**Kick-off: six-axis collaborative robot arm for clay printing**

Ceramics workshops, schools and exhibitions want to print clay walls with a robot that people can stand beside. They have no room for a fenced cell. We'll build a six-axis collaborative arm with a force sensor and a clay extruder. Without the extruder it must serve as an ordinary arm.

**Performance**
- 2,000 a year.
- 850 mm reach from the base axis to the tool flange's centre, with 5 kg on the flange.
- Every joint turns at 180°/s, and one full turn each way from zero.
- Repeats within ±0.2 mm.
- At least 0.35 litre of clay per filling.

**Safety**
- Senses contact and stops, to ISO 10218-1.
- If power fails, every joint stops and holds its load. A trapped person can be freed by hand.

**Limits**
- At most 24 kg with empty tool and fixings, so that two people can lift it.
- IP54: there is clay dust and splashing.
- A joint can be exchanged at the customer's with hand tools.
- Works cost: aim for 7,000 dollars.

**It must fit**
- Our cabinet: 48 V (12 A continuous, 200 W in a usual cycle), an RS-485 bus and air at 5 bar.
- Existing pedestals: four M8 on a 132 mm circle, two 8 mm dowels.
- Clay tables: four M8 on a 150 mm square, with 200 mm square free for the foot.
- Tools to ISO 9409-1-50-4-M6.
- The customers' force sensor: 75 mm across, 36 mm high, 300 N and 30 Nm, with four M6 threads on a 50 mm circle below.

We assemble, wire and test in house and have a general machine shop. Within a day's drive are foundries, forges, moulders, sheet-metal and composite shops, printing bureaus, board assemblers, and dealers in drives and bearings.

## Design

## What the stretched arm asks of each joint

I set the links at 425 and 392.25 mm. The last wrist adds 94.65 mm, so with the tool pointing down the flange reaches 912 mm from the shoulder. With wrist 1 turned so that both last steps count, √(94.65² + 82.3²) = 125 mm, it reaches 943 mm.

| Axis | Worst need with 5 kg at the flange | Rated / peak |
|---|---|---|
| Base | No weight to lift. Payload 5 × 0.943² = 4.4 kg m², as much again allowed for the arm and about 3 for the rotor through the gear: 108 Nm reaches 180°/s in about 0.35 s | 108 / 150 Nm |
| Shoulder | Payload 5 × 9.81 × 0.943 = 46 Nm; with the arm's own weight about 113 Nm (estimate) | 108 / 150 |
| Elbow | Payload and some 5 kg of forearm and wrists, all taken at 0.518 m: 51 Nm | 108 / 150 |
| Wrist 1 | 5 × 9.81 × 0.125 = 6.1 Nm, plus about 1 for the next wrist | 11 / 28 |
| Wrist 2 | 5 × 9.81 × 0.082 = 4 Nm | 11 / 28 |
| Wrist 3 | Only the load's offset: 11 Nm allows 0.22 m | 11 / 28 |

## Two joint sizes, not one or six

| Option | Result |
|---|---|
| One size throughout | Three large wrists add about 7 kg near 0.85 m: 58 Nm more at the shoulder, past its peak |
| Six sizes | Lightest, but six sets of dies for 2,000 pieces each |
| **Two sizes, three of each** | Two sets of dies for 6,000 each, and two spares to stock |

The cost aim decides for two. A third size for the shoulder alone would cure its 5 Nm excess, but needs another set of dies. The excess arises only near full stretch with the arm about level, but stays open: the buyer must agree to brief holding there, or the shoulder needs a larger gear.

The tubes run beside each other, not in forks, so they clear each other as the arm folds. The upper tube lies 135.85 mm beside the base axis, and the elbow steps back 121.35 mm.

## Inside a joint

**Gear.** A planetary gear with 3 arc minutes of play would move the tool 0.8 mm at 0.91 m, four times the repeatability. A strain wave gear has practically none. With 202 teeth on the output ring against 200, the ratio is 101. At 180°/s the motor turns at 30 × 101 = 3,030 rpm.

**Motor.** A frameless motor leaves the axis hollow. The large one gives 1.4 × 101 × 0.8 = 113 Nm at the joint, the small one 18 to 20 Nm, from 0.25 Nm with 70 to 80% left after its gear. The gears' mean torque therefore sets the ratings.

**Bearings.** The gear's crossed rollers carry the arm. At the base they take at least the shoulder's 113 Nm as tilt, to be held against the supplier's rating.

**Angle.** A wire tube fixed to the output returns through the motor shaft with an absolute code ring. At switch-on the joint knows its angle within one turn; the controller must remember which turn it is in.

## Stopping a falling arm without breaking its gear

A friction disc brake needs a strong magnet. Instead, a spring throws a pin whose 9 mm collar catches the arms of a star on the motor shaft, and a small solenoid holds it clear. A rigid star would shock the gear, so the star sits in a slipping clutch:

- Large: 3 × 61 N × 0.35 × 2 faces × 15 mm = 1.9 Nm, or 194 Nm at the joint, above its 150 Nm peak.
- Small: 3 × 19 N × 0.35 × 2 × 9 mm = 0.36 Nm, or 36 Nm, above 28.

A knob under the joint's cap lifts each pin by hand. Each drive board has two processors. The second cuts gate drivers and solenoid when the cabinet's "run" telegram stops, even if the first has failed. Contact is judged from motor current.

## Joints that come apart through a gap of 5 to 5.8 mm

Screws from inside would mean stripping a joint to exchange it. Instead, an output flange has keyholes. It passes over started screws, twists 9° (11° in the wrists), and is tightened through the seam with a thin spanner.

Ten M4 at 2.4 Nm give 30 kN, and by friction 30 kN × 0.15 × 51 mm = 230 Nm. A clutch at the top of its tolerance, forced back through the gear, passes 2.17 × 101 / 0.8 = 274 Nm. Each large coupling therefore also gets a 6 mm key. A small one has friction alone, 58 Nm against 53: too close on an assumed coefficient, so it must be tested or keyed. A PTFE strip under a stretched rubber band closes the seam.

## Wires that twist, and lines that stay outside

Slip rings would wear and would fill the bore. Four wires cross each joint, with 150 to 250 mm between ties to take a full turn each way. The wrists' wire tube has a 6 mm bore, so the 6 mm air hose can't join them. It runs outside in a segmented carrier. Sensor and extruder leads hang free.

## Pushing clay with air, metering it with a screw

Air alone keeps oozing when the bead should stop. A motor-driven ram would need a 1.3 kN screw drive on the wrist. So air pushes a piston (0.5 MPa × 2,642 mm² = 1.3 kN), and an auger with a 0.26 Nm stepper meters. The cartridge is 63 mm aluminium tube with a turned reducer and union. It leans back beside the wrist, which keeps the tool short but limits wrist 3. PVC pipe with a stock union would weigh only 0.52 kg, but PVC can shatter under compressed air and throw splinters at people beside it. In aluminium these pieces weigh 0.52 × 2.7 / 1.4 = 1.0 kg. With its piston and some 0.8 kg of clay the cartridge comes to about 2 kg, at most 95 + 140 = 235 mm from wrist 1's axis: 2 × 9.81 × 0.235 = 4.6 Nm. About 1.5 for the rest of the tool and 1 for the next wrist make it 7.1 Nm, of the 11 that wrist 1 can hold.

## Materials and processes

| Pieces | Material | Process, and what it asks |
|---|---|---|
| Housings, bearing carriers | A380 | Die-cast: draft, even walls; bores machined |
| Elbow bend | A356 | Sand cast: no straight core leaves its curved inside |
| Arm tubes | 6061-T6 | Drawn tube, bored at the ends |
| Base plate, flanges, tube ends, wire tubes | 6061-T6 | Turned; milled where needed |
| Mounting plate | 6061-T6 | Sawn and milled |
| Motor shafts | 42CrMo4 | Turned, milled, ground |
| Brake stars | 42CrMo4, C45 | Stamped, hardened |
| Brake springs | Stainless 304 | Coiled |
| Cover plates; seal plate | 5052-H32; stainless 304 | Stamped |
| Coupling keys | Stainless 303 | Sawn key steel |
| Caps | PC-ABS | Moulded |
| Wire and tube bushes | TPE | Moulded, slit |
| Bracket, motor mount | PA6-GF30 | Moulded: ribs, draft |
| Extruder head | PA12 | Sintered: its bores meet at a slant |
| Nozzle, piston | Acetal | Turned |
| Cartridge barrel | 6061-T6 | Drawn tube, sawn; mouth turned |
| Cartridge reducer, union | 6061-T6 | Turned; octagon and grip flutes milled. The nut's thread is wiped and greased at each filling, as bare aluminium seizes on aluminium |
| Slide rings, gaskets | PTFE, foam | Cut |
| Boards | FR4 | Placed, soldered |

A large housing milled from solid would start as a 4.5 kg block. At 6,000 a year the cost aim rules that out.

The upper tube is 86 mm across, with 2.5 mm of wall left at its bored ends: 150 Nm / 13,300 mm³ = 11 MPa. The forearm, 75 mm with 2 mm left, sees 18 MPa at the same torque. The pin holes triple this to 55 MPa, against some 95 in fatigue; at the clutch's 274 Nm it is 101, against 276 at yield. The tubes' strength is ample, and the diameters serve stiffness.

Gears, motors, bearings, encoders, solenoids, the auger and the air fitting are bought.

## Assembly and exchange

1. Build each module on the bench: stator, armature, bearing carrier, gear, output flange, then clutch, brake, board, encoders and cover plate.
2. Bolt the base plate to its pedestal, or to a mounting plate that adapts it to the table.
3. Couple outward from base to tool flange, threading the wires each time.
4. Wind on the PTFE strips, stretch the rubber bands over them, snap in the wire bushes and tie the wires with the joint at zero. Fit the caps and calibrate.
5. Fit sensor, extruder, carrier and outer lines.

To exchange a joint, take off its cap, and a neighbour's where its wires are plugged in there, unplug it, roll back the rings, take out the alignment screw and, on a large joint, the key, then loosen the screws and twist. Base and wrists are uncoupled in this way at both ends; shoulder and elbow are also unscrewed from the upper tube.

## Check against the brief

| Target | Verdict |
|---|---|
| 850 mm reach | Met: 912 mm |
| 5 kg | Met at the shoulder's peak torque, missed for continuous holding at full stretch: about 113 Nm against 108. The controller limits the mean. Wrist 1 allows the load's centre up to 80 mm beyond the flange |
| 180°/s | Met by calculation without load: 3,030 rpm, from motors wound for 3,600. With full load to be tested. Missed at the shoulder, as its fall calls for a lower limit, which the buyer has yet to accept |
| Full turn each way | Missed at the elbow: wrist 2 passes only 26.7 mm from the upper tube's centre plane and strikes it when folded. Missed at wrist 3 with the extruder: 176° in all. Missed at the shoulder: pointing down, the arm meets table or pedestal. Wrist 1 meets it only with wrist 2 turned aside: otherwise wrist 3's cap touches the forearm (94.65 − 57.5 = 37.15 mm, against a radius of 37.5). Base, wrist 2 and wrist 3 meet it bare; the outer lines allow wrists 1 and 2 a quarter turn each way, and the carrier's loop at the elbow is to be tested. I must ask the buyer whether these ranges will do: clearing the elbow would take a wider, heavier arm, and the shoulder can't pass its own table |
| ±0.2 mm | To be tested |
| 0.35 litre | Met: 2,642 mm² × 158 mm = 0.42 litre |
| Contact, ISO 10218-1 | Not shown: only one processor per board judges contact, where the standard normally asks for two channels (PL d, category 3). A second channel must be added, then contact forces tested |
| Stop and hold; free by hand | Holding met by calculation: 194 Nm against 113 at the shoulder, 36 against 11 in the wrists. Freeing by hand missed without a screwdriver, as the knobs lie under the caps; forcing a large joint takes up to 274 Nm besides the weight, some 300 N at full stretch and 274 / 0.518 = 530 N at the elbow. Each cap must get a sealed pull knob that springs back when let go and touches the brake pin only while it is pulled, as a seal's drag could hold the pin out against its 0.4 N spring. The arm has to be held up meanwhile; the knob's seal belongs in the IP54 test, and its way past forearm and cartridge has to be checked. A loaded shoulder may fall some 30° before it stops (estimate), nearly half a metre at the tool: to be tested. With no fence, and nothing that senses people coming near, the controller always keeps the shoulder well below 180°/s, to a limit taken from that test; this lengthens the cycle |
| 24 kg | Not shown: 18.4 + 2.0 + 0.4 + 0.95 = 21.8 kg, with the aluminium cartridge, is an estimate only 9% below; the first arm must be weighed |
| IP54 | To be tested; the extruder's plain NEMA 17 motor is usually only IP40 and needs a sealed type or a hood |
| Exchange with hand tools | To be tested |
| 48 V, 200 W, bus, air | Bus, air and the arm's voltage met; the cabinet must also give the force sensor 24 V and hold the extruder's stepper driver. Power to be tested |
| Pedestal, table, tool face | Met: M8 on 132 mm and on a 150 mm square, 8 mm dowels, M6 on 50 mm. The foot is 175 mm square, but spare turns of the outer lines lie on the table beyond it and need a hanger. Without the extruder, an M8 socket and a spare lead serve other tools |
| Force sensor | Threads met: M6 on 50 mm. The extruder's weight puts some 30 N and up to 4 Nm on it, of 300 and 30. Its dowel holes must be held against its drawing before the bracket's mould is cut |
| 2,000 a year | Not shown: the hours in house for 8 arms a working day are to be worked out |
| 7,000 dollars | Not costed: quotes are needed first. Two module sizes, castings and mouldings serve it; the aluminium cartridge and the pull knobs add to it |

One more weak spot: at the end of its travel the shoulder's wire loop bends to about 8 mm radius, where 10 is advisable; the loop must be lengthened before release.

The model that follows doesn't have the pull knobs. I won't release it until the brake release, the shoulder's fall and the contact sensing are put right and the buyer has accepted the turning ranges and the shoulder's limits.

design.py (build123d, millimetres) builds the pieces and their assembly, and ends with product, the parts list, where each made piece names the folder of its shop programs. Its other words: bodies: what moves as one, the first standing still; joins: how the copies of a body hold; joints: a tree, each at 0 in the pose drawn; holds_by: the pair that keeps a setting, or hand, or load; stops: copies that meet at the end of a range; loops: pins that close a linkage; couples: gears, screws, belts and cables; springs: their two ends; cables: drawn only; order: each copy with the way it comes from, and how far; show: about six seconds of the product at work; stands: false if it is held, hung or bolted down; mounted: what a wall, door or bench holds; yearly: how many are made in a year; spec: the ratings, loads, sizes and flows of such a product; turn: leaves its place by turning; drives: what moves each axis; tools: tool points with their payload; unit: two parts of one bought reducer or screw; harnesses: wires and cables with their ends, holds and runs, cut to length; tolerances: datums, sizes and fits that matter, by piece. Part 1 of 4:

FILE: design.py
import math
from collections import defaultdict
from types import SimpleNamespace as Sizes

from build123d import *


# ---------------------------------------------------------------- axes and pose
SHOULDER_HEIGHT = 89.2
UPPER_OFFSET = 135.85  # upper tube beside axis 1
UPPER_ARM = 425
FOREARM = 392.25
WRIST_OFFSET = 109.15  # axis 5 beside axis 1
WRIST_STEP = 94.65  # from one wrist crossing to the next
TOOL_FACE = 82.3
ELBOW_STEP = UPPER_OFFSET + WRIST_STEP - WRIST_OFFSET
SWING, LIFT, DROP, ROLL, TWIST = -25, 82, 26.5, -1.5, -50  # base; upper arm over level; forearm under it; wrists 2, 3
TRAVEL, SPEED, RATIO, PAYLOAD = 360, 180, 101, 5
TOOL_TRAVEL = (-38, 138)

# ---------------------------------------------------------------- the two joint modules: (large, small)
# A module's origin is where its axis (z, toward the cap) crosses the centre line of its side port (x).
SKIN = {
    "name": ("Large", "Small"),
    "r": (58, 37.5),  # housing
    "out": (67.5, 47.3),  # origin to the output flange's face
    "pair": (UPPER_OFFSET, WRIST_STEP),  # origin to origin of two coupled modules
    "blend": (9, 8),  # between barrel and port
    "seam": (5.8, 5),  # groove of the flat ring; between its two lands a spanner reaches the coupling screws
    "rim": (35, 23.5),  # slanted rim, on the axis
    "top": (62, 57.5),  # cap, on the axis
    "lean": (5, 0),  # of the cap's top
    "taper": (3, 2),  # of the cap's skirt
    "edge": (11, 9),  # round edge of the cap
    "panel": ((150, 169), (135, 163)), "line": (0.7, 1),  # on its skirt, in degrees
    "m": (4, 3),  # thread of coupling and gear screws
    "ring": (51, 32),  # their circle
    "holes": (12, 8),
}
INSIDE = {
    "wall": (2.6, 2.3), "web": (3.5, 3), "floor": (7, 5.5), "rib": (2.5, 2),
    "ribs": ((45, 105, 135, 165), (55, 90, 135, 180)),  # to each side of the port; none ends on the wall where the port's core cuts into it
    "sleeve": (45.5, 27.5), "sleeve_top": (10, 7),  # round the stator
    "pilot": (45, 27), "pilot_h": (2, 1.5), "bayonet": (9, 11),  # coupling: spigot, and the twist that seats it
    "spare": ((5, 11), ()),  # port threads that a coupling leaves empty
    "eye": (9.4, 6.7), "barred": (4, 6),  # of a keyhole; the one that the alignment screw crosses
    "lands": ((1.2, 1.4), (1, 1.4)), "free_bore": (110, 70),  # seam: widths of the lands on flange and housing; the flat ring as sold
    "flange": (12, 9), "flange_hub": (42, 24.8), "grease": (31, 16),  # output flange
    "gear": (55, 35), "gear_h": (22, 15), "gear_phase": (0, 22.5),  # strain wave gear: fixed ring
    "race": (45.5, 27.5), "roller": (2.8, 2.2),  # its crossed rollers
    "spline": (42.5, 25), "spline_h": (12, 8.5), "spline_pilot": (33, 19),  # its rigid ring
    "spline_ring": (38.5, 22), "spline_holes": (16, 8), "mesh": (31.75, 17.8), "cam_h": (11, 7),
    "journal": (15, 8.5), "bearing": (21, 13), "bearing_h": (7, 5),  # motor shaft and its bearings
    "seal": (18.5, 11.5), "nose_seal": (16, 8), "seal_h": (4, 3),
    "cam_seat": (14, 7), "flat": (1.2, 0.6), "nose": (12.5, 6), "tail": (12.5, 7.5), "bore": (10, 5),
    "tail_flat": (0.9, 0.7),  # drives both friction plates
    "tube": (9, 4.5), "tube_bore": (7, 3), "neck": (8.5, 4.25), "bush_bore": (5, 2),  # wire tube; its neck carries the output encoder
    "anchor": ((-5, -20), (-5, -11)), "slack": ((-11, -1, 19), (-8, 2, 13)),  # before the output flange: the wires' tie; x, y, r of their loose turn
    "stator": (42.5, 25), "stack": (13, 8), "overhang": (5.5, 4), "yoke": (2.2, 1.6),  # frameless motor
    "air": (31.5, 17.5), "rotor": (25.5, 13),
    "carrier": (53.5, 33.4), "carrier_h": (4, 3),  # rear bearing carrier; the board has its radius
    "notch": ((46, 26), (27, 18)),  # wire way past carrier and board: where it starts, its width
    # Wave springs: bore, outside, sheet, fitted height, free height, newtons. Three nested ones press the clutch, which slips at
    # 1.9 or 0.36 N m: it holds the joint's peak torque, and gives way before a joint that is forced back overloads its gear.
    "preload": ((35, 41.6, 0.5, 2, 4, 75), (21.4, 25.6, 0.3, 1.4, 2.7, 30)),
    "clutch": ((25.3, 35, 0.3, 1, 3.2, 61), (15.2, 22, 0.15, 0.7, 2.4, 19)), "shim": (17.5, 10.5),
    # An arm of the star takes a stop from full speed as a spring, and its bowed flanks stress it evenly: 0.16 or 0.03 J give 1130 or
    # 890 MPa at most, in steel that yields at 1500 or 1200. Before an arm meets the pin, the joint can turn 1.8 or 1.2 degrees.
    "arms": (2, 3), "arm": (9, 6), "arm_bow": (1.7, 0.5), "arm_root": (12, 4),  # width at the axis, rise of a flank, fillet
    "star_steel": ("alloy steel 42CrMo4", "steel C45"), "star_hrc": (50, 45),
    "pin": (39, 24.5), "pin_at": (100, 135), "brake_plug": ((-1, 14), (-6, 14)),  # brake pin, and its plug from there
    "pillar": (49.5, 30), "pillars": ((45, 135, 225, 315), (55, 180, 305)),
    "disc": (32, 15), "head_at": (180, -110), "magnet": (14, 9.5), "reader_at": (-90, 85),  # encoders
    "screws": ((12, 30, 16), (10, 20, 12)),  # lengths: coupling, gear, flange
    "rated": (108, 11), "peak": (150, 28),  # rated: the gear's limit on mean torque; the motors would give 113 and 18
    "amps": (10, 2), "gauge": ("AWG16", "AWG22"),  # at 0.156 N m an ampere (rms) and 80% in the gear, the rated torque takes 8.6 or 0.9 A
    "plugs": ({"axis +": (39, -3.5, 0), "axis -": (39, 3.5, 0), "port +": (39, -10.5, 0), "port -": (39, 10.5, 0),
               "motor": (38, -21, 0), "axis data": (33, 21, 90), "port data": (41, 21, 90)},
              {"axis power": (21, 4.7, 270), "port power": (21, -4.7, 90), "motor": (19.5, 14.4, 0),
               "axis data": (16.5, -14, 90), "port data": (24, -14, 90)}),  # on the board: x, y, turn
}
PLUG_REFS = {name: f"J{n}" for n, name in enumerate(("motor", "axis data", "port data", "brake", "motor encoder", "output encoder",
                                                     "axis power", "port power", "axis +", "axis -", "port +", "port -"), 1)}
TOOL_NETS = {"AI1": "white", "AI2": "brown", "DI2": "green", "DI1": "yellow", "+24V": "grey", "DO2": "pink", "DO1": "blue", "GND": "red"}  # M8, pins 1 to 8
SLANT = 20  # of rim and cap, high at the port
PORT_EASE = 0.4  # the port is this much slimmer than the barrel
DRAFT, CAST_STOCK = 1.5, 0.5
LEAD = 0.4  # lead-in chamfers
SLIP = 0.015  # off the radius of a spigot
BOND = 0.025  # glue line
PILOT_SLIP = 0.04  # the same where two links are coupled
PRESS = 0.02  # interference on the radius of the wire tube's seat
NYLON_PRESS = 0.1  # interference on the diameter of a knurled sleeve in nylon
SEAT = 0.006  # interference on the radius of a ball bearing's seat
SEAL_GRIP = 0.1  # oversize on the radius of a shaft seal's rubber case
SQUEEZE = 0.2  # by which a wave spring or a seal's lip is drawn into what it presses
GAP = 0.5  # between what turns and what stands
PLATE = 4.2  # bright rim of an output flange
CAP = Sizes(wall=2, gap=0.8, lip=0.9, skirt=0.6, bead=1.4, bead_h=4.5, recess=3.3, panel_top=37, relief=0.3)
GASKET = Sizes(t=2.5, gap=1.8, proud=0.1, wide=3.2)  # foam, squeezed by 0.8: twice what pillars and rim stray
SEAM = Sizes(sunk=1.4, rim=0.7, play=0.1, band=1)  # both lands lie so deep; the flange's is a rim; play to each side of the rings
SLIDE_T, SLIDE_ARC = 0.5, 359.8  # PTFE strip
KEY = Sizes(side=6, long=10, at=180, deep=3.5, sunk=0.4, tight=0.02, corner=2, pad=6.5, puller=(3, 5))  # deep: in the port
ALIGN = Sizes(d=3, long=12, fore_d=2, fore_long=10, fore_barred=2, beyond=1, play=0.05)  # screws of output flanges and forearm end
PLUG_SCREW = 4  # behind the port's face
MOTOR = Sizes(slots=18, poles=16, gap=0.6, magnet=2, split=1)
STAR = Sizes(t=1.5, tip=2, lift=3, shim=1, springs=3, clear=0.4)
GUARD = Sizes(t=2, high=6.5)  # wall between the star and the wires
BRAKE = Sizes(pin=2, stroke=2.5, stem=6.5, play=0.05, collar=4.5, collar_h=2.5, free=16, coil=2.5, wire=0.3, hole=6.4,
              side=11, high=20, foot=20, foot_h=2.5, screws=7.8, core=6, knob=4.5, knob_z=24, knob_h=2.5, relief=(8, 1.5))
POST = Sizes(d=2, af=4, high=10, stud=3, thread=4.5, boss=2.6, boss_h=4, hole=5)  # two carry the solenoid, clear of the board
PILLARS = (12, 15, 8)  # carrier to board, to cover plate, to cap
PILLAR = Sizes(af=5.5, stud=6, long_stud=10, boss=6)
BOARD_T, COVER_T = 1.6, 1.5
HEAD = Sizes(over=3.5, deep=14.5, wide=22, high=16.4, screw=(10, 8), slot=1.6)  # read head of the motor encoder
DISC = Sizes(hub=3, foot=0.9, hub_h=5, t=0.6)
READER = Sizes(over=4, deep=14, wide=16, t=3, screw=(10, 5.5), air=0.6, ring_h=4, guide=2, set_screw=5)  # output encoder
BUSH = Sizes(bore=2.3, neck=3.5, barb=3.8, barb_h=0.8, brim=2, brim_h=1.2, high=4, plug=5, slit=0.8, flare=1.6)
TIE_MOUNT = Sizes(long=12, wide=6, high=4, bar=1.2, r=31, at=(15, 74, 26))  # at: in tube flange, elbow bend and forearm end
COVER = Sizes(ear=3.9, round=27, chord=12, scoop=22, throat=6, tongue=(33, 42, 3.5),  # tongue: from, to, width
              window=((13, 14), (10, 8)))  # from the axis, diameter
CIRCLIPS = {14: (1, 13.4, 3.5, 2.1), 15: (1, 14.3, 3.6, 2.2), 25: (1.2, 23.9, 4.4, 3), 28: (1.5, 26.6, 4.7, 3.2)}  # DIN 471
PITCH = {2: 0.4, 2.5: 0.45, 3: 0.5, 4: 0.7, 5: 0.8, 6: 1, 8: 1.25}
CLEAR = {2: 2.2, 2.5: 2.7, 3: 3.4, 4: 4.5, 5: 5.5, 6: 6.6}
SOCKET_HEAD = {2: (3.8, 1.5), 2.5: (4.5, 2), 3: (5.5, 2.5), 4: (7, 3), 5: (8.5, 4), 6: (10, 5), 8: (13, 6)}  # ISO 4762
BUTTON_HEAD = {6: (10.5, 3.3, 4, 5.8)}  # ISO 7380: across, high, key, radius of the dome
HEX_HEAD = {3: (5.5, 2), 4: (7, 2.8)}  # ISO 4017
WASHER = {3: (3.2, 6, 0.5), 4: (4.3, 9, 0.8), 6: (6.4, 12, 1.6)}  # ISO 10673 (captive; M3 of the small series) and ISO 7089
DOWEL_LONG = 10  # ISO 2338, on both faces of the sensor
DIAMOND = Sizes(shank=6.02, head=5.96, land=1.5, flank=30)  # shank p6; in the sensor's hole it takes up 0.12 each way
CLINCH = Sizes(d=6.3, h=1.5, shank=4.2, deep=0.9)

# ---------------------------------------------------------------- between the modules
BASE = Sizes(r=74.5, foot=9, flare=8, floor=5, circle=66, bolt=8.5, spot=15, dowel=8, dowel_deep=6, dowel_slot=10,
             turn=-10, gland_at=165, gland_z=12.5, gland_face=56.5, notch=26, notch_r=4.5, slot_z=3.5, earth=(30, 235), lug=0.8, cable=8)  # four M8 on 132
STAND = Sizes(side=175, t=12, corner=4, edge=0.5, holes=150, hole=9, dowel_deep=7)
UPPER = Sizes(r=43, wall=3, seat=40.5, flange=4, spigot=25, bore=36)
FORE = Sizes(r=37.5, wall=2.5, seat=35.5, start=62, spigot=22, bore=31, plate=3, land=0.9, collar=3.6, way=20)
TUBE_PIN = Sizes(d=3, long=5, sunk=0.1, at=(0, 180))  # they clock each bonded spigot in its tube, and back up the glue
BEND = Sizes(wall=4, flange=13, mouth=43, neck=56)
FLANGE = Sizes(spigot=31.5, step=6.5, recess=15.75, circle=25, thread=7.5, flat=12, dowel=6, dowel_deep=6.5, dowel_zone=0.04,
               pocket=23, socket=9, socket_face=36.5, socket_at=205)  # ISO 9409-1-50-4-M6
TOOL_BOARD = Sizes(r=25.5, lift=4, thread=6, screws=((0, 19), (-16.5, -9.5), (16.5, -9.5)),
                   plugs={"power": (-14, 7, 90), "data": (-4, -19, 180), "tool": (14, 2, 90)})

# ---------------------------------------------------------------- the tool, from the tool face (z up, y toward the cartridge)
SENSOR = Sizes(r=37.5, skirt=6, body=31, plate=35, high=36, seat=4, port=-8, screws=(-76, -26, 26, 76), lamp=(-133, -5),
               m=6, thread=8,  # tool side: the four threads of ISO 9409-1-50-4-M6
               dowels=(10, 190), dowel_deep=4)
BRACKET = Sizes(long=66, deep=48, high=43, corner=6, arm=(-91, -14), arm_h=35, notch=13.5,
                lug=(0, 22, 1.5), lug_z=(-55, -86), wall=2.8, roof=3.5, rib=1.8, insert=12, boss=5.2, draft=0.6,
                cove=1.4, nook=1.9,  # inside corners: under the roof, and upright
                ease=0.25)  # thins the wall between block and arm, which has draft on both sides
# The screws of bracket and head bear on steel sleeves (bore, outside, length), which let them nip the nylon by no more than 10 MPa.
SLEEVE = Sizes(bracket=(6.4, 9, 37), head=(4.3, 7, 10), nip=0.04)
INSERT = Sizes(d=6.3, hole=5.9, long=8)  # M4, over the knurl wide enough for the head's sleeves to stand on; hole: at its mouth
EXTRUDER = Sizes(x=-69, y=-42, r=10.5, bore=6.2, top=-1, collar=17, collar_h=11, end=-91, thread=20, pitch=1.5, thread_h=12,
                 post=9, posts=30, plate=1, rise=38, feed=-33, branch=12.5, flare=22, spigot=58, mouth=8.5, bulge=(7.5, -6, -36))
INLET = Sizes(thread=26.44, pitch=1.814, long=14, relief=11.8, relief_h=6, washer=(8.5, 12, 2), squeezed=1.6)  # G 3/4
AUGER = Sizes(journal=2.5, shoulder=3.8, bearing=6.5, bearing_h=4, shank=3, seal=6, seal_h=3, shim=(4, 6.45, 0.5))  # two 695
WING = Sizes(wide=41, y=(-6, 2), z=(-70, -38), screw=15.5, rows=(-43, -65))  # the head's plate on the bracket
MOUNT = Sizes(r=18.5, high=18, floor=3, roof=4, bore=16.3, hole=8, pilot=11.1, rib=1.4, notch=(7, 2, 2))
STEPPER = Sizes(side=42.3, long=34, cap=8.5, holes=15.5, shaft=2.5, shaft_l=24, thread=4.5, flute=1.2)  # NEMA 17
SINK = Sizes(side=40, high=21, base=3, fins=9, fin=1.4, post=8, dip=4)
COUPLING = Sizes(r=7, long=25, z=6, screw=3)
NOZZLE = Sizes(collar=9, collar_h=2, r=7.5, waist=6.8, long=42, tip=14, bore=4, mouth=1.5, af=24, nut=15)
CARTRIDGE = Sizes(r=31.5, wall=2.5, nipple=17, start=39, cap=81, cap_r=33.5, cap_h=34, floor=6, socket=217, socket_r=38,
                  octagon=(258, 272, 80), thread=86, nut=281, nut_r=48, nut_h=30, end=300, lid=6, flutes=16, mouth=29.2, lead=(1, 3))
# The tube's bore may be 57 to 58.3: the piston passes the least, and the lip of its greased U-cup 58 x 48 reaches the most.
PISTON = Sizes(r=28.4, long=55, cup=24, crown=20, ring_at=8, groove=24, groove_w=6, lip=29.4, seal_h=5.5, puller=(8, 10))

# ---------------------------------------------------------------- the outer cable carrier
CHAIN = Sizes(r=17.25, bore=12.5, pitch=11.3, links=23, loop=47, joined=33, stand=33, holder=42, holder_h=16, band=14, band_t=0.6)
CHAIN_UPPER, CHAIN_FORE = (87, -2), (76, 9)  # first holder along the link, and round it
LINK = Sizes(neck=13.75, neck_h=2.5, ring=8, skirt=9, wall=1.4, ball=3, stem=1.6, play=0.1, bend=16, twist=8, lay=-1)  # lay: twist as it hangs
CHAIN_LOOP = [(375, -74, -17), (380, -63, -58), (360, -47, -78), (267, -11, -62), (219, 20, -96), (236, 57, -129),
              (287, 65, -132), (332, 21, -129)]  # as it hangs round the elbow, from the shoulder
DRESS = Sizes(hose=6, lead=5, lane=6.8, tie=(2.5, 1))  # lane: where a line lies in the carrier, outward of its axis
RELIEF = Sizes(facet=67.5, edge=83)  # tie mounts on the cartridge's octagon and along the plate's rear edge
COIL = Sizes(at=(45, 290), r=70, rise=6.5, step=60)  # spare length, on the table beyond the shoulder's sweep
SPARE = Sizes(r=7.5, long=58, tail_h=14, ring=12, mouth=5.5)  # M12 socket of the lead for a gripper
COMB = Sizes(teeth=4, pitch=11, long=14, stem=4.5, head=(8, 3.5), t=3, bed=10)  # strain relief on the end holders
TIE = Sizes(at=278, wide=4.8, t=1.3, head=26, tail=52, stub=(60, 20))
STRAP = Sizes(z=37, wide=7, t=1.2, slant=9)


def tan(degrees):
    return math.tan(math.radians(degrees))


def polar(r, degrees, z=0):
    return r * math.cos(math.radians(degrees)), r * math.sin(math.radians(degrees)), z


def module_sizes(k):
    """One column of the tables, with the levels that follow from it, from the output up to the cap."""
    m = Sizes(**{key: both[k] for key, both in (SKIN | INSIDE).items()}, window=COVER.window[k])
    m.port = m.pair - m.out
    m.end = -m.out + PLATE + m.seam  # the housing's shoulder at the seam
    m.land, m.land_z = m.r - SEAM.sunk, m.end - m.lands[1]
    m.spline_z = -m.out + m.flange
    m.cam_z = m.spline_z + 2
    m.seat = m.spline_z + m.spline_h + m.gear_h  # the gear's seat in the housing
    m.front = m.seat + 2 - m.bearing_h  # front bearing
    m.seal_z = m.front - GAP - m.seal_h
    m.nose_z = m.spline_z - 1.5 - m.seal_h
    m.stack_z = m.seat + m.web + 1 + m.overhang
    m.deck = m.sleeve_top + m.carrier_h
    m.rear = m.deck + GAP - m.preload[3] - m.bearing_h  # rear bearing
    m.star_z = m.deck + STAR.lift
    m.boss_z = m.star_z - GAP  # the brake pin's collar lands here
    m.clutch_z = m.star_z - STAR.shim
    m.wave_z = m.star_z + STAR.t + STAR.shim
    m.clip_z = m.wave_z + (STAR.springs - 1) * m.clutch[2] + m.clutch[3] + STAR.shim
    m.board = m.deck + PILLARS[0]
    m.parts = m.board + BOARD_T
    m.disc_z = m.parts + DISC.foot + DISC.hub_h
    m.cover = m.parts + PILLARS[1]
    m.ring_z = m.cover - READER.t - READER.air - READER.ring_h
    m.tube_top = m.cover - BUSH.barb_h - GAP
    m.cap_seat = m.cover + COVER_T + PILLARS[2]
    m.plug_z = m.r - PORT_EASE - 0.2  # spot face of the plug screw on the port
    m.sunk = -m.out - m.pilot_h + m.m + 0.2  # under the heads of the flange screws
    m.shoulder = m.journal + 0.3 * (m.bearing - m.journal)  # a bearing's inner ring
    m.port_holes = [(i + 0.5) * 360 / m.holes for i in range(m.holes)]
    m.keyholes = [a for i, a in enumerate(m.port_holes) if i not in m.spare]
    m.gear_holes = [m.gear_phase + i * 360 / m.holes for i in range(m.holes)]
    grease_at = m.keyholes[m.barred] + m.bayonet / 2
    m.flange_holes = [(grease_at + (i + 0.5) * 360 / m.spline_holes) % 360 for i in range(m.spline_holes)]
    m.at_brake = Rot(0, 0, m.pin_at) * Pos(m.pin, 0, m.deck + POST.boss_h + POST.high)
    m.at_head = Rot(0, 0, m.head_at) * Pos(m.disc - HEAD.over, 0, m.parts)
    m.at_reader = Rot(0, 0, m.reader_at) * Pos(m.magnet - READER.over, 0, m.cover)
    beside = {"brake": (m.at_brake * Pos(*m.brake_plug), m.pin_at), "motor encoder": (m.at_head * Pos(7, -18), m.head_at),
              "output encoder": (Pos(polar(max(m.disc + 5, 28), m.reader_at)), m.reader_at + 90)}
    m.plugs |= {key: (round(at.position.X, 1), round(at.position.Y, 1), turn) for key, (at, turn) in beside.items()}
    return m


LARGE, SMALL = module_sizes(0), module_sizes(1)
BRAKE.spring = LARGE.at_brake.position.Z - LARGE.boss_z - BRAKE.stroke - BRAKE.collar_h  # with the pin drawn in
BRACKET.seat = SLEEVE.bracket[2] + SLEEVE.nip
BASE_TOP = SHOULDER_HEIGHT - LARGE.out
BEND_FACE = ELBOW_STEP - LARGE.out
UPPER_LENGTH = UPPER_ARM - 2 * (LARGE.port + UPPER.flange)
FORE_COLLAR = FORE.plate + SMALL.seam + FORE.collar
FORE_LENGTH = FOREARM - SMALL.port - FORE_COLLAR - FORE.start
FLANGE_H = TOOL_FACE - SMALL.out
BASE_BOLTS = [BASE.gland_at + 45 + 90 * i for i in range(4)]
BASE_DOWELS = [BASE.gland_at - 90, BASE.gland_at + 90]
CORNERS = [45, 135, 225, 315]
CUT = Mode.SUBTRACT
UP = (Align.CENTER, Align.CENTER, Align.MIN)


# ================================================================ features
def broken(outline):
    """Corners (r, z) or (r, z, chamfer) of a closed outline, with the chamfers worked out."""
    points = []
    for i, (r, z, *edge) in enumerate(outline):
        for other in (outline[i - 1], outline[(i + 1) % len(outline)]) if edge else ():
            share = edge[0] / math.dist((r, z), other[:2])
            points.append((r + (other[0] - r) * share, z + (other[1] - z) * share))
        if not edge:
            points.append((r, z))
    return points


def turned(outline, mode=Mode.ADD, at=Plane.XY):
    """Revolves a closed outline about the plane's normal."""
    with BuildSketch(Plane(at.origin, at.x_dir, -at.y_dir), mode=Mode.PRIVATE) as half:
        Polygon(*broken(outline), align=None)
    return revolve(half.sketch, Axis(at.origin, at.z_dir), mode=mode)


def ring(inner, outer, z0, z1, edge=0, mode=Mode.ADD, at=Plane.XY):
    rim, bore = (edge,) * bool(edge), (edge,) * bool(edge and inner)
    return turned([(inner, z0, *bore), (outer, z0, *rim), (outer, z1, *rim), (inner, z1, *bore)], mode, at)


def block(x, y, z, mode=Mode.ADD):
    with Locations((sum(x) / 2, sum(y) / 2, sum(z) / 2)):
        Box(abs(x[1] - x[0]), abs(y[1] - y[0]), abs(z[1] - z[0]), mode=mode)


def both(size):
    return -size / 2, size / 2


def circle(r, angles, z=0, at=Location()):
    return [at * Rot(0, 0, a) * Pos(r, 0, z) for a in angles]


def drilled(places, d, deep):
    """Holes that go down from each place, against its z."""
    with Locations(*places):
        Cylinder(d / 2, deep, align=(Align.CENTER, Align.CENTER, Align.MAX), mode=CUT)


def tapped(places, d, deep):
    drilled(places, d, deep)
    drilled(places, d - PITCH[d], deep + 3 * PITCH[d])


def hexagon(af, z0, z1, mode=Mode.ADD, sides=6, turn=0):
    with BuildSketch(Plane.XY.offset(z0), mode=Mode.PRIVATE) as outline:
        RegularPolygon(af / 2, sides, major_radius=False, rotation=turn)
    extrude(outline.sketch, z1 - z0, mode=mode)


def slanted(z, degrees):
    return Plane(Pos(0, 0, z) * Rot(0, -degrees, 0))


def frame(origin, x, z):
    return Location(Plane(origin, x, z))


FLIP = Rot(180, 0, 0)
RADIAL = Rot(0, 90, 0)  # z points along x


def port_face(m):
    """The face of the side port: z points out of it, x toward the cap."""
    return frame((m.port, 0, 0), (0, 0, 1), (1, 0, 0))


def alignment(m, keyhole, d, z):
    """On a flange's rim: the screw that crosses one keyhole just behind the shank, and so bars the twist back.
    It only aligns: a small coupling holds 58 N m by the friction of its face, against 53 that the brake's clutch passes at most."""
    behind = math.degrees(math.asin((m.m / 2 + d / 2 + ALIGN.play) / m.ring))
    return Rot(0, 0, m.keyholes[keyhole] + behind) * Pos(m.r, 0, z) * RADIAL


def keyholes(m, z, deep):
    """Bayonet slots: head and washer pass the eye, and a twist brings the shank to the slot's end."""
    with BuildSketch(Plane.XY.offset(z), mode=Mode.PRIVATE) as slots:
        for a in m.keyholes:
            SlotArc(Edge.make_circle(m.ring, start_angle=a, end_angle=a + m.bayonet), CLEAR[m.m])
        with Locations(*circle(m.ring, [a + m.bayonet for a in m.keyholes])):
            Circle(m.eye / 2)
    extrude(slots.sketch, deep, mode=CUT)


def key_seat(face):
    """The outer end of a large coupling's key, pointing outward; the face's z points out of the port. The flanks alone bear 200 N m,
    and the face's friction adds 230, against 274 that the brake's clutch passes at most."""
    return face * Rot(0, 0, KEY.at) * Pos(LARGE.r - KEY.sunk, 0, KEY.side / 2 - KEY.deep) * RADIAL


def keyway_start(in_port):
    """In a port the keyway runs out into the recess; in a flange it stops short of the spigot."""
    return LARGE.pilot - 2 * KEY.corner if in_port else LARGE.r - KEY.sunk - KEY.long - KEY.corner


def keyway(face, in_port):
    """DIN 6885, 6 P9."""
    with BuildSketch(Plane(face).offset(-KEY.deep), mode=Mode.PRIVATE) as slot:
        with Locations(*circle(keyway_start(in_port) + KEY.long, [KEY.at])):
            RectangleRounded(2 * KEY.long, KEY.side - KEY.tight, KEY.corner)
    extrude(slot.sketch, KEY.side + ALIGN.play, mode=CUT)


def tube_pins(size, z, at=Location()):
    """On the outside of a tube, pointing outward."""
    return [p * RADIAL for p in circle(size.r, TUBE_PIN.at, z, at)]


def pin_depth(size):
    return size.r - size.bore + 1


def wire_way(m):
    """Takes the notch for the wires out of the running sketch."""
    start, wide = m.notch
    with Locations((start + wide / 2, 0)):
        RectangleRounded(wide, wide, 3.5, mode=CUT)


# ================================================================ made pieces of a module
def port_thread(m):
    return m.m + 5


def housing_skin(m, stock=0, below=0):
    with BuildPart() as skin:
        Cylinder(m.r, 4 * m.r, rotation=(0, 0, 180))
        Cylinder(m.r - PORT_EASE, m.port + stock, rotation=(0, 90, 0), align=UP)
        fillet(skin.edges().filter_by(GeomType.BSPLINE), m.blend)
        split(bisect_by=slanted(m.rim, SLANT), keep=Keep.BOTTOM)
        split(bisect_by=Plane.XY.offset(m.end - below))
    return skin.part


def motor_bore(m):
    """Turned from the cap's end: the carrier's seat, then the seats of stator, front bearing and seal."""
    return [(m.carrier + 0.4, m.sleeve_top), (m.stator + BOND, m.sleeve_top, LEAD), (m.stator + BOND, m.stack_z),
            (m.stator - m.yoke + 0.8, m.stack_z), (m.stator - m.yoke + 0.8, m.seat + m.web),
            (m.bearing + SLIP, m.seat + m.web, LEAD), (m.bearing + SLIP, m.front), (m.seal, m.front, LEAD), (m.seal, m.seal_z),
            (m.journal + 1, m.seal_z), (m.journal + 1, m.seal_z - 3)]


def gear_bore(m):
    """Turned from the output's end: the seam's shoulder and land, the gear's pilot and its seat."""
    return [(m.port + 1, m.end), (m.land, m.end), (m.land, m.land_z), (m.gear, m.land_z, LEAD), (m.gear, m.seat), (m.race - 2, m.seat)]


def cored(bore, stock):
    """The steps of a bore as they are cast: with stock on every face, and draft."""
    points = []
    for (r, z0, *_), (_, z1, *_) in zip(bore[1::2], bore[2::2]):
        points += [(r - stock, z0 + stock), (r - stock - (z0 - z1) * tan(2), z1 + stock)]
    return points


def motor_room(m, stock=0):
    """What the core from the cap's end forms: the ribbed room round the stator's sleeve."""
    floor, top, high = m.seat + m.floor, m.sleeve_top + stock, m.rim + m.r * tan(SLANT) + 2
    grow = (top - floor) * tan(DRAFT)
    with BuildPart() as room:
        turned([(0, high), (m.r - m.wall, high), (m.r - m.wall - (high - floor) * tan(1), floor, 0.7),
                (m.sleeve + grow, floor, 0.7), (m.sleeve, top), (0, top)])
        with BuildSketch(Plane.XY.offset(floor)):
            with Locations(*circle((m.sleeve + m.r) / 2, sorted({s * a % 360 for a in m.ribs for s in (1, -1)}))):
                Rectangle(m.r - m.sleeve + 3, m.rib + 2 * grow)
            with Locations(*circle((m.sleeve + m.r) / 2, m.pillars)):  # wider where a pillar is screwed in
                Rectangle(m.r - m.sleeve + 3, PILLAR.boss + 2 * grow)
        extrude(amount=top - floor, taper=DRAFT, mode=CUT)
        with BuildSketch(Plane.YZ.offset(m.stator - 4)):  # notch for the motor's leads
            with Locations((0, m.stack_z + m.stack)):
                Trapezoid(11, top + 1 - m.stack_z - m.stack, 95, align=(Align.CENTER, Align.MIN))
        extrude(amount=m.sleeve - m.stator + 5.5)
    return room.part


def gear_room(m, stock=0):
    """What the core from the output's end forms: the gear's pocket, round the hub of the front bearing."""
    hub, tip, mouth = m.bearing + 2.5, m.seal_z - 1.5, m.end - 4
    with BuildPart() as room:
        turned([(0, mouth), (m.gear - GAP, mouth), (m.gear - GAP - (m.seat - mouth) * tan(DRAFT), m.seat - stock),
                (m.race + stock, m.seat - stock), (m.race - GAP, m.seat + GAP),
                (hub + (m.seat - tip) * tan(2 * DRAFT), m.seat + GAP), (hub, tip), (0, tip)])
    return room.part


def port_room(m):
    """What the core through the side port forms: a mouth with a rib for each screw."""
    mouth, long = m.r - PORT_EASE - m.wall, m.port + 2
    grow = long * tan(DRAFT)
    boss = m.m / 2 + 1.8 + grow
    with BuildPart() as room:
        turned([(0, 0), (mouth - grow, 0), (mouth, long), (0, long)], at=Plane.YZ)
        with BuildSketch(Plane.YZ):
            with Locations(*circle(m.r, m.port_holes)):
                SlotOverall(2 * (m.r - m.pilot + 1 + grow), 2 * boss)
        extrude(amount=long, taper=DRAFT, mode=CUT)
        if m is LARGE:  # a pad for the keyway joins the two shortest ribs
            with BuildSketch(Plane(port_face(m)).offset(-m.port)):
                with Locations(*circle(m.r, [KEY.at])):
                    Rectangle(2 * (PORT_EASE + KEY.pad + grow), 2 * polar(m.ring, 180 / m.holes)[1])
            extrude(amount=long, taper=DRAFT, mode=CUT)
        floor = m.seat + m.floor + 1
        turned([(0, -m.out), (m.r, -m.out), (m.r, floor), (m.carrier + 0.25, floor), (m.carrier + 0.25, m.r), (0, m.r)], CUT,
               Plane.XY.rotated((0, 0, 180)))
    return room.part


def housing(m):
    motor, gear = motor_bore(m), gear_bore(m)
    with BuildPart() as part:
        add(housing_skin(m, below=m.lands[1]))
        for room in (motor_room(m, CAST_STOCK), gear_room(m), port_room(m)):
            add(room, mode=CUT)
        turned([(0, m.sleeve_top + 1), (motor[0][0], m.sleeve_top + 1), *motor, (0, motor[-1][1])], CUT)
        turned([(gear[-1][0], m.land_z - 1), (gear[0][0], m.land_z - 1), *gear], CUT)
        turned([(0, 1), (m.pilot + 1 + LEAD, 1), (m.pilot, -LEAD), (m.pilot, -m.pilot_h - GAP), (0, -m.pilot_h - GAP)],
               CUT, Plane(port_face(m)))
        tapped(circle(m.ring, m.port_holes, at=port_face(m)), m.m, port_thread(m))
        drilled(circle(m.ring, m.gear_holes, m.seat + m.floor + 1), m.m, m.floor + 1)
        tapped(circle(m.pillar, m.pillars, m.sleeve_top), 3, PILLAR.long_stud - 2)
        drilled([Pos(m.port - PLUG_SCREW, 0, m.plug_z + 5)], 6, 5)
        drilled([Pos(m.port - PLUG_SCREW, 0, m.plug_z)], 3, m.wall + 1)
        if m is LARGE:
            keyway(port_face(m), True)
        else:  # room for the thrown brake pin's stem
            drilled(circle(m.pin, [m.pin_at], m.sleeve_top), *BRAKE.relief)
    return part.part


def make_large_housing():
    return housing(LARGE)


def make_small_housing():
    return housing(SMALL)


def cap_radius(m, z):
    return m.r + CAP.skirt - (z - m.rim + m.r * tan(SLANT)) * tan(m.taper)


def bead_cone(m, r):
    Cone(r + m.rim * tan(0.8), r - m.rim * tan(0.8), 2 * m.rim, align=UP, rotation=(0, 0, 90))


def cap_form(m, inset, bead):
    """Dome and bead, running on below the rim; inset gives the room inside."""
    with BuildPart() as dome:
        Cone(cap_radius(m, 0) - inset, cap_radius(m, 2 * m.top) - inset, 2 * m.top, align=UP, rotation=(0, 0, 90))
        split(bisect_by=slanted(m.top - inset, m.lean), keep=Keep.BOTTOM)
        fillet(dome.faces().sort_by(Axis.Z)[-1].edges(), m.edge - inset)
    with BuildPart() as form:
        bead_cone(m, bead)
        split(bisect_by=slanted(m.rim + CAP.gap + CAP.bead_h - inset, SLANT), keep=Keep.BOTTOM)
        fillet(form.faces().sort_by(Axis.Z)[-1].edges(), 0.7)
        add(dome.part)
    return form.part


def cap_outside(m):
    with BuildPart() as form:
        add(cap_form(m, 0, m.r + CAP.bead))
        rib_top = m.top - m.r * tan(m.lean) - m.edge - 1  # a raised panel and a fine rib on the tall side of the skirt
        for start, end, top in ((*m.panel, CAP.panel_top), (180 - m.line, 180 + m.line, rib_top)):
            with BuildSketch(Plane.XZ.rotated((0, 0, start))):
                Polygon((m.r - 4, 1), (cap_radius(m, 1) + CAP.relief, 1), (cap_radius(m, top) + CAP.relief, top),
                        (m.r - 4, top), align=None)
            revolve(revolution_arc=end - start)
        with Locations(*circle(m.pillar, m.pillars, m.cap_seat + CAP.wall)):
            Cone(CAP.recess, CAP.recess + 20 * tan(DRAFT), 20, align=UP, mode=CUT)
        drilled(circle(m.pillar, m.pillars, m.cap_seat + CAP.wall), CLEAR[3], CAP.wall)
    return form.part


def cap_inside(m):
    with BuildPart() as form:
        bead_cone(m, m.r + CAP.bead - CAP.lip)  # rebate for the gasket
        split(bisect_by=slanted(m.rim + GASKET.gap, SLANT), keep=Keep.BOTTOM)
        add(cap_form(m, CAP.wall, m.r - 1.3))
        with Locations(*circle(m.pillar, m.pillars, m.cap_seat)):
            Cone(CAP.recess + 1.6, CAP.recess + 1.6 + 20 * tan(DRAFT), 20, align=UP, rotation=(0, 0, 180), mode=CUT)
    return form.part


def cap(m):
    with BuildPart() as part:
        add(cap_outside(m))
        add(cap_inside(m), mode=CUT)
        split(bisect_by=slanted(m.rim + CAP.gap, SLANT))
    return part.part


def make_large_cap():
    return cap(LARGE)


def make_small_cap():
    return cap(SMALL)


def gasket(m):
    stretch, outer = math.hypot(1, tan(SLANT)), m.r + GASKET.proud
    with BuildPart() as part:
        with BuildSketch():
            Ellipse(outer * stretch, outer)
            Ellipse((outer - GASKET.wide) * stretch, outer - GASKET.wide, mode=CUT)
        extrude(amount=GASKET.t)
    return part.part


def make_large_cap_gasket():
    return gasket(LARGE)


def make_small_cap_gasket():
    return gasket(SMALL)


def tube_seat(m):
    return m.tube - 0.3


def flange_outline(m):
    face, nose, top = -m.out, -m.out - m.pilot_h, m.spline_z + 1
    clip_room, land = m.cam_seat + 5, face + PLATE + m.lands[0]
    return [(tube_seat(m), nose, 0.3), (m.pilot - PILOT_SLIP, nose, LEAD), (m.pilot - PILOT_SLIP, face), (m.r, face, 0.3),
            (m.r, face + PLATE, 0.3), (m.land, face + PLATE), (m.land, land), (m.flange_hub, land), (m.flange_hub, m.spline_z),
            (m.spline_pilot - SLIP, m.spline_z), (m.spline_pilot - SLIP, top, 0.3), (clip_room, top),
            (clip_room, m.nose_z + m.seal_h), (m.nose_seal, m.nose_z + m.seal_h, LEAD), (m.nose_seal, m.nose_z),
            (tube_seat(m), m.nose_z)]


def grease_way(m):
    """The alignment screw's hole runs on as a grease way: where it enters the rim, and where it comes up into the gear."""
    rim = alignment(m, m.barred, ALIGN.d, -m.out + PLATE / 2)
    x, y, _ = rim.position * m.grease / m.r
    return rim, Pos(x, y, m.spline_z + 1)


def output_flange(m):
    rim, top = grease_way(m)
    with BuildPart() as part:
        turned(flange_outline(m))
        ring(m.flange_hub, m.land - SEAM.rim, -m.out + PLATE, m.spline_z, mode=CUT)  # seat of the coupling's washers
        if m is LARGE:
            keyway(Pos(0, 0, -m.out), False)
        keyholes(m, -m.out, PLATE)
        drilled(circle(m.spline_ring, m.flange_holes, m.spline_z), CLEAR[m.m], m.flange)
        drilled(circle(m.spline_ring, m.flange_holes, m.sunk), SOCKET_HEAD[m.m][0] + 0.5, m.flange)
        drilled([rim], ALIGN.d, ALIGN.long + ALIGN.beyond)
        drilled([rim], ALIGN.d - PITCH[ALIGN.d], m.r - m.grease + 1.5)
        drilled([top], 2, m.flange + 1 - PLATE / 2)
    return part.part


def make_large_output_flange():
    return output_flange(LARGE)


def make_small_output_flange():
    return output_flange(SMALL)


def make_coupling_key():
    """Pressed in from the rim once the coupling is twisted home, and drawn by its thread."""
    with BuildPart() as part:
        block(both(KEY.side), both(KEY.side), (-KEY.long, 0))
        chamfer(part.edges().group_by(Axis.Z)[0], LEAD)
        tapped([Pos()], *KEY.puller)
    return part.part


def shaft_outline(m):
    nose, tail, cam_top = m.nose_z + 0.3, m.disc_z + DISC.t, m.cam_z + m.cam_h
    drum0, drum1 = m.stack_z - 2, min(m.stack_z + m.stack, m.rear - 2)
    return [(m.bore, nose, 0.2), (m.nose, nose, 0.3), (m.nose, m.spline_z - 1), (m.cam_seat - SLIP, m.spline_z - 1, 0.3),
            (m.cam_seat - SLIP, cam_top), (m.journal + SEAT, cam_top, 0.3), (m.journal + SEAT, m.front + m.bearing_h),
            (m.shoulder, m.front + m.bearing_h), (m.shoulder, drum0), (m.rotor + 1, drum0, 0.3), (m.rotor + 1, m.stack_z),
            (m.rotor - SLIP, m.stack_z), (m.rotor - SLIP, drum1, LEAD), (m.shoulder, drum1), (m.shoulder, m.rear),
            (m.journal + SEAT, m.rear), (m.journal + SEAT, m.clutch_z, 0.3), (m.tail - SLIP, m.clutch_z), (m.tail - SLIP, tail, LEAD),
            (m.bore, tail, 0.2)]


def shaft_grooves(m):
    """DIN 471 grooves for the clips of cam and clutch: floor radius, from, to."""
    (t0, d0, *_), (t1, d1, *_) = CIRCLIPS[2 * m.cam_seat], CIRCLIPS[2 * m.tail]
    return [(d0 / 2, m.cam_z - t0 - 0.1, m.cam_z), (d1 / 2, m.clip_z - 0.1, m.clip_z + t1)]


def motor_shaft(m):
    with BuildPart() as part:
        turned(shaft_outline(m))
        for floor, z0, z1 in shaft_grooves(m):
            ring(floor, m.journal, z0, z1, mode=CUT)
        block((m.cam_seat - m.flat, m.journal), both(2 * m.journal), (m.spline_z - 1, m.cam_z + m.cam_h), CUT)  # drives the cam
        block((m.tail - m.tail_flat, m.journal), both(2 * m.journal), (m.clutch_z, m.cover), CUT)
    return part.part


def make_large_motor_shaft():
    return motor_shaft(LARGE)


def make_small_motor_shaft():
    return motor_shaft(SMALL)


def wire_tube_outline(m):
    foot, seat, neck = -m.out - m.pilot_h, tube_seat(m) + PRESS, m.neck - SLIP
    return [(m.tube_bore, foot, 0.25), (seat, foot, 0.2), (seat, m.nose_z), (m.tube, m.nose_z), (m.tube, m.ring_z), (neck, m.ring_z),
            (neck, m.tube_top, 0.2), (m.tube_bore, m.tube_top, 0.25)]


def wire_tube(m):
    """Lines the spinning shaft for the wires, and brings the output's angle back to the board's end, where the reader guides it."""
    with BuildPart() as part:
        turned(wire_tube_outline(m))
    return part.part


def make_large_wire_tube():
    return wire_tube(LARGE)


def make_small_wire_tube():
    return wire_tube(SMALL)


def carrier_outline(m, stock=0):
    """With stock it is the casting: the motor's side is turned all over, the brake's side stays as cast."""
    hub, lip, pilot_z, lean = m.bearing + 2.5, m.boss_z - GAP, m.sleeve_top - 1.2, bool(stock) * 0.35
    return [(m.bearing - stock, m.rear - stock, LEAD), (hub + stock, m.rear - stock, 0.3), (hub + stock + lean, pilot_z - stock),
            (m.stator + stock, pilot_z - stock, 0.3), (m.stator + stock + lean, m.sleeve_top - stock),
            (m.carrier, m.sleeve_top - stock), (m.carrier - 0.15, m.deck), (hub, m.deck), (hub - 1, lip),
            (m.shoulder + 1.3, lip), (m.shoulder + 1.2, m.deck + GAP - stock), (m.bearing - stock - lean, m.deck + GAP - stock)]


def post_seats(m, z=0):
    return pair(m.at_brake, 0, BRAKE.screws, z - POST.high)


def bearing_carrier(m, stock=0):
    with BuildPart() as part:
        turned(carrier_outline(m, stock))
        with BuildSketch(Plane.XY.offset(m.sleeve_top - 2)):
            Circle(m.r + m.notch[1])
            wire_way(m)
        extrude(amount=m.r, both=True, mode=Mode.INTERSECT)
        with Locations(*circle(m.pin, [m.pin_at], m.deck)):  # guides the brake pin's stem over its whole stroke
            Cone(BRAKE.collar + 0.1, BRAKE.collar - 0.2, m.boss_z - m.deck, align=UP)
        with Locations(*post_seats(m, -POST.boss_h)):  # tapped in one set-up with the guide, so that the solenoid stands within 0.2 of it
            Cone(POST.boss + POST.boss_h * tan(2 * DRAFT), POST.boss, POST.boss_h, align=UP)
        with BuildSketch(Plane.XY.offset(m.deck)):
            with Locations(*circle(m.pin, [m.pin_at])):
                Rectangle(1.5 * GUARD.t, 2 * BRAKE.screws)
        extrude(amount=POST.boss_h / 2, taper=2 * DRAFT)
        with BuildSketch(Plane.XY.offset(m.deck)):
            with Locations((m.notch[0] - 0.3 - GUARD.t / 2, 0)):
                SlotOverall(m.notch[1], GUARD.t, rotation=90)
        extrude(amount=GUARD.high, taper=2 * DRAFT)
        if not stock:
            drilled(circle(m.pin, [m.pin_at], m.boss_z), 2 * (BRAKE.pin + BRAKE.play), m.boss_z - m.rear)
            drilled(circle(m.pillar, m.pillars, m.deck), CLEAR[3], m.carrier_h)
            tapped(post_seats(m), POST.d, POST.stud + 1)
    return part.part


def make_large_bearing_carrier():
    return bearing_carrier(LARGE)


def make_small_bearing_carrier():
    return bearing_carrier(SMALL)


def brake_star(m):
    """Its tips pass the brake pin's stem, and meet the pin's collar when that is thrown."""
    tip = m.pin - BRAKE.pin - STAR.clear
    with BuildSketch() as arm:
        with BuildLine():
            SagittaArc((0, m.arm / 2), (tip, STAR.tip / 2), m.arm_bow)
            mirror(about=Plane.XZ)
            for x, wide in ((0, m.arm), (tip, STAR.tip)):
                Line((x, -wide / 2), (x, wide / 2))
        make_face()
    with BuildPart() as part:
        with BuildSketch() as outline:
            Circle(m.shim)
            with PolarLocations(0, m.arms):
                add(arm.sketch)
            fillet([v for v in outline.vertices() if Vector(v).length < tip], m.arm_root)
            fillet([v for v in outline.vertices() if Vector(v).length > tip], 0.5)
            Circle(m.tail + 0.1, mode=CUT)
        extrude(amount=STAR.t)
    return part.part


def make_large_brake_star():
    return brake_star(LARGE)


def make_small_brake_star():
    return brake_star(SMALL)


def pair(at, x, y, z=0):
    return [at * Pos(x, -y, z), at * Pos(x, y, z)]

def board_holes(m):
    """x, y and diameter: for the pillars, the solenoid's pin and posts, and the read head's nuts."""
    sets = [(circle(m.pillar, m.pillars), 3.2), ([m.at_brake], BRAKE.hole),
            (post_seats(m), POST.hole), (pair(m.at_head, *HEAD.screw), CLINCH.shank)]
    return [(p.position.X, p.position.Y, d) for places, d in sets for p in places]


def drive_board(m):
    with BuildPart() as part:
        with BuildSketch():
            Circle(m.carrier)
            Circle(m.tail + DISC.hub, mode=CUT)
            wire_way(m)
            for x, y, d in board_holes(m):
                with Locations((x, y)):
                    Circle(d / 2, mode=CUT)
        extrude(amount=BOARD_T)
    return part.part


def make_large_drive_board():
    return drive_board(LARGE)


def make_small_drive_board():
    return drive_board(SMALL)


def is_corner(sketch, vertex):
    a, b = [edge % end for edge in sketch.edges() for end in (0, 1) if (edge @ end - Vector(vertex)).length < 1e-4]
    return abs(a.dot(b)) < 0.95


def tongue_slot():
    start, end, wide = COVER.tongue
    with BuildSketch(mode=Mode.PRIVATE) as slot:
        SlotOverall(2 * (end + COVER_T), wide + 2 * COVER_T)
        SlotOverall(2 * end, wide, mode=CUT)
        split(bisect_by=Plane.YZ.offset(start))
        fillet(slot.vertices().group_by(Axis.X)[0], 0.7)
    return slot.sketch


def cover_plate(m):
    with BuildPart() as part:
        with BuildSketch() as outline:
            if m is LARGE:  # square, scooped out over the plugs
                side = 2 * (polar(m.pillar, 45)[0] + COVER.ear)
                RectangleRounded(side, side, COVER.ear)
                with Locations((m.pillar, 0)):
                    RectangleRounded(2 * COVER.scoop, side - 6 * COVER.ear, 6, mode=CUT)
            else:  # round with three ears, cut back from the plugs
                Circle(COVER.round)
                with Locations((COVER.chord + m.r / 2, 0)):
                    Rectangle(m.r, 2 * m.r, mode=CUT)
                for a, toward in zip(m.pillars, (15, 180, -15)):
                    with Locations(Pos(polar(m.pillar, a)) * Rot(0, 0, toward) * Pos(-5, 0)):
                        SlotCenterToCenter(10, 2 * COVER.ear)
            with Locations(*circle(m.disc - HEAD.over - 1 + m.r / 2, [m.head_at])):
                RectangleRounded(m.r, HEAD.wide + 2, 1.5, mode=CUT)
            with Locations(*circle(m.pin - BRAKE.side / 2 - GAP + m.r / 2, [m.pin_at])):
                RectangleRounded(m.r, BRAKE.side + 2 * GAP, 0.8, mode=CUT)
            Circle(BUSH.neck, mode=CUT)
            with Locations((-m.window[0], 0)):  # the wires' ends pass the window, and slip through the throat to the axis
                Circle(m.window[1] / 2, mode=CUT)
                Rectangle(m.window[0], COVER.throat, align=(Align.MIN, Align.CENTER), mode=CUT)
            fillet([v for v in outline.vertices() if is_corner(outline, v)], 0.8)
            if m is LARGE:
                with Locations(*circle(0, m.pillars[1:3])):
                    add(tongue_slot(), mode=CUT)
        extrude(amount=COVER_T)
        drilled(circle(m.pillar, m.pillars, COVER_T), 3.2, COVER_T)
        drilled(pair(m.at_reader, *READER.screw, COVER_T - m.cover), CLEAR[2], COVER_T)
    return part.part


def make_large_cover_plate():
    return cover_plate(LARGE)


def make_small_cover_plate():
    return cover_plate(SMALL)


def ring_width(m):
    return m.seam - 2 * SEAM.play


def slide_ring(m):
    """A PTFE strip with its ends butted. It bridges the seam from land to land, and is all that the housing slides on."""
    with BuildPart() as part:
        with BuildSketch(Plane.XZ):
            with Locations((m.land, 0)):
                Rectangle(SLIDE_T, ring_width(m), align=(Align.MIN, Align.MIN))
        revolve(revolution_arc=SLIDE_ARC)
    return part.part


def make_large_slide_ring():
    return slide_ring(LARGE)


def make_small_slide_ring():
    return slide_ring(SMALL)


# From the foot up: a barb under the cover plate, a brim on z = 0, and a neck that a cable tie draws onto the wires.
WIRE_BUSH_OUTLINE = [(BUSH.bore + 0.3, -COVER_T - BUSH.barb_h), (BUSH.neck - 0.1, -COVER_T - BUSH.barb_h), (BUSH.barb, -COVER_T),
                     (BUSH.neck, -COVER_T), (BUSH.neck, 0), (BUSH.neck + BUSH.brim, 0), (BUSH.neck + BUSH.brim, BUSH.brim_h),
                     (BUSH.barb + 0.1, BUSH.brim_h), (BUSH.barb, BUSH.high), (BUSH.bore + 0.3, BUSH.high), (BUSH.bore, 0)]


def tube_bush_outline(m):
    """A plug with a flared mouth: it keeps the wires off the tube's edge, and lets them turn."""
    plug, bore = m.tube_bore + 0.15, m.bush_bore
    return [(bore + 0.3, -BUSH.plug), (m.tube_bore - 0.1, -BUSH.plug), (plug, 1 - BUSH.plug), (plug, 0), (plug + BUSH.brim, 0),
            (plug + BUSH.brim, BUSH.brim_h), (bore + BUSH.flare, BUSH.brim_h), (bore, -GAP)]


def bush(outline):
    """Slit, so that it goes over wires that have their terminals."""
    with BuildPart() as part:
        turned(outline)
        with BuildSketch():
            Polygon((-BUSH.slit / 2, 0), (BUSH.slit / 2, 0), (BUSH.slit, 12), (-BUSH.slit, 12), align=None)
        extrude(amount=BUSH.plug, both=True, mode=CUT)
    return part.part


def make_wire_bush():
    return bush(WIRE_BUSH_OUTLINE)


def make_large_tube_bush():
    return bush(tube_bush_outline(LARGE))


def make_small_tube_bush():
    return bush(tube_bush_outline(SMALL))


def make_brake_spring():
    with BuildPart() as part:
        ring(BRAKE.coil - BRAKE.wire, BRAKE.coil, 0, BRAKE.spring)
    return part.part


# ================================================================ base, tubes, elbow bend and tool flange
BASE_OUTLINE = [(0, 0), (BASE.r, 0, 0.5), (BASE.r, BASE.foot, 1), (LARGE.r + BASE.flare, BASE.foot),
                (LARGE.r, BASE.foot + BASE.flare / 2), (LARGE.r, BASE_TOP, 0.3), (LARGE.pilot, BASE_TOP, LEAD),
                (LARGE.pilot, BASE.floor), (0, BASE.floor)]
BASE_FACE = Pos(0, 0, BASE_TOP)
AT_GLAND = Rot(0, 0, BASE.gland_at) * Pos(BASE.gland_face, 0, BASE.gland_z) * RADIAL
AT_EARTH = Pos(polar(*BASE.earth, BASE.floor))


def make_base_plate():
    with BuildPart() as part:
        turned(BASE_OUTLINE)
        drilled(circle(BASE.circle, BASE_BOLTS, BASE_TOP), BASE.spot, BASE_TOP - BASE.foot + 0.2)
        drilled(circle(BASE.circle, BASE_BOLTS, BASE.foot), BASE.bolt, BASE.foot)
        drilled(circle(BASE.circle, BASE_DOWELS[:1], BASE.dowel_deep), BASE.dowel, BASE.dowel_deep)
        with BuildSketch(), Locations(*circle(BASE.circle, BASE_DOWELS[1:])):  # the second dowel only clocks the base
            SlotOverall(BASE.dowel_slot, BASE.dowel)
        extrude(amount=BASE.dowel_deep, mode=CUT)
        tapped(circle(LARGE.ring, LARGE.keyholes, BASE_TOP), LARGE.m, port_thread(LARGE))
        keyway(BASE_FACE, True)
        with BuildSketch(Plane.XY.offset(BASE.slot_z)):  # a flat for the cable gland
            with Locations(*circle(BASE.gland_face + BASE.notch, [BASE.gland_at])):
                RectangleRounded(2 * BASE.notch, BASE.notch, BASE.notch_r)
        extrude(amount=BASE_TOP, mode=CUT)
        drilled([AT_EARTH], 3, BASE.floor)
        drilled([AT_GLAND], 12, BASE.gland_face - LARGE.pilot + 2)
    return part.part


STAND_BOLTS = [a - BASE_BOLTS[0] for a in BASE_BOLTS]
STAND_DOWELS = [a - BASE_BOLTS[0] for a in BASE_DOWELS]


def make_mounting_plate():
    with BuildPart() as part:
        with BuildSketch():
            RectangleRounded(STAND.side, STAND.side, STAND.corner)
            with GridLocations(STAND.holes, STAND.holes, 2, 2):
                Circle(STAND.hole / 2, mode=CUT)
        extrude(amount=STAND.t)
        chamfer(part.faces().sort_by(Axis.Z)[-1].outer_wire().edges(), STAND.edge)
        drilled(circle(BASE.circle, STAND_BOLTS, STAND.t), 8, STAND.t)
        drilled(circle(BASE.circle, STAND_DOWELS, STAND.t), BASE.dowel, STAND.t)
    return part.part


def tube_outline(size, long):
    """Drawn tube, bored to size at each end for a spigot."""
    bore, deep = size.r - size.wall, size.spigot + 1
    return [(size.r, 0, 0.3), (size.r, long, 0.3), (size.seat, long, LEAD), (size.seat, long - deep), (bore, long - deep - 1),
            (bore, deep + 1), (size.seat, deep), (size.seat, 0, LEAD)]


def end_pins(size, long, at=Location()):
    return tube_pins(size, size.spigot / 2, at) + tube_pins(size, long - size.spigot / 2, at)


def arm_tube(size, long):
    with BuildPart() as part:
        turned(tube_outline(size, long), at=Plane.XY.rotated((0, 0, 90)))
        drilled(end_pins(size, long), TUBE_PIN.d, pin_depth(size))
    return part.part


def make_upper_tube():
    return arm_tube(UPPER, UPPER_LENGTH)


TUBE_FLANGE_PINS = tube_pins(UPPER, UPPER.flange + UPPER.spigot / 2)
TUBE_FLANGE_OUTLINE = [(UPPER.bore, -LARGE.pilot_h, 1), (LARGE.pilot - PILOT_SLIP, -LARGE.pilot_h, LEAD), (LARGE.pilot - PILOT_SLIP, 0),
                       (LARGE.r, 0, 0.3), (LARGE.r, UPPER.flange, 0.8), (UPPER.seat - 2 * BOND, UPPER.flange),
                       (UPPER.seat - 2 * BOND, UPPER.flange + UPPER.spigot, 1), (UPPER.bore, UPPER.flange + UPPER.spigot, 1)]
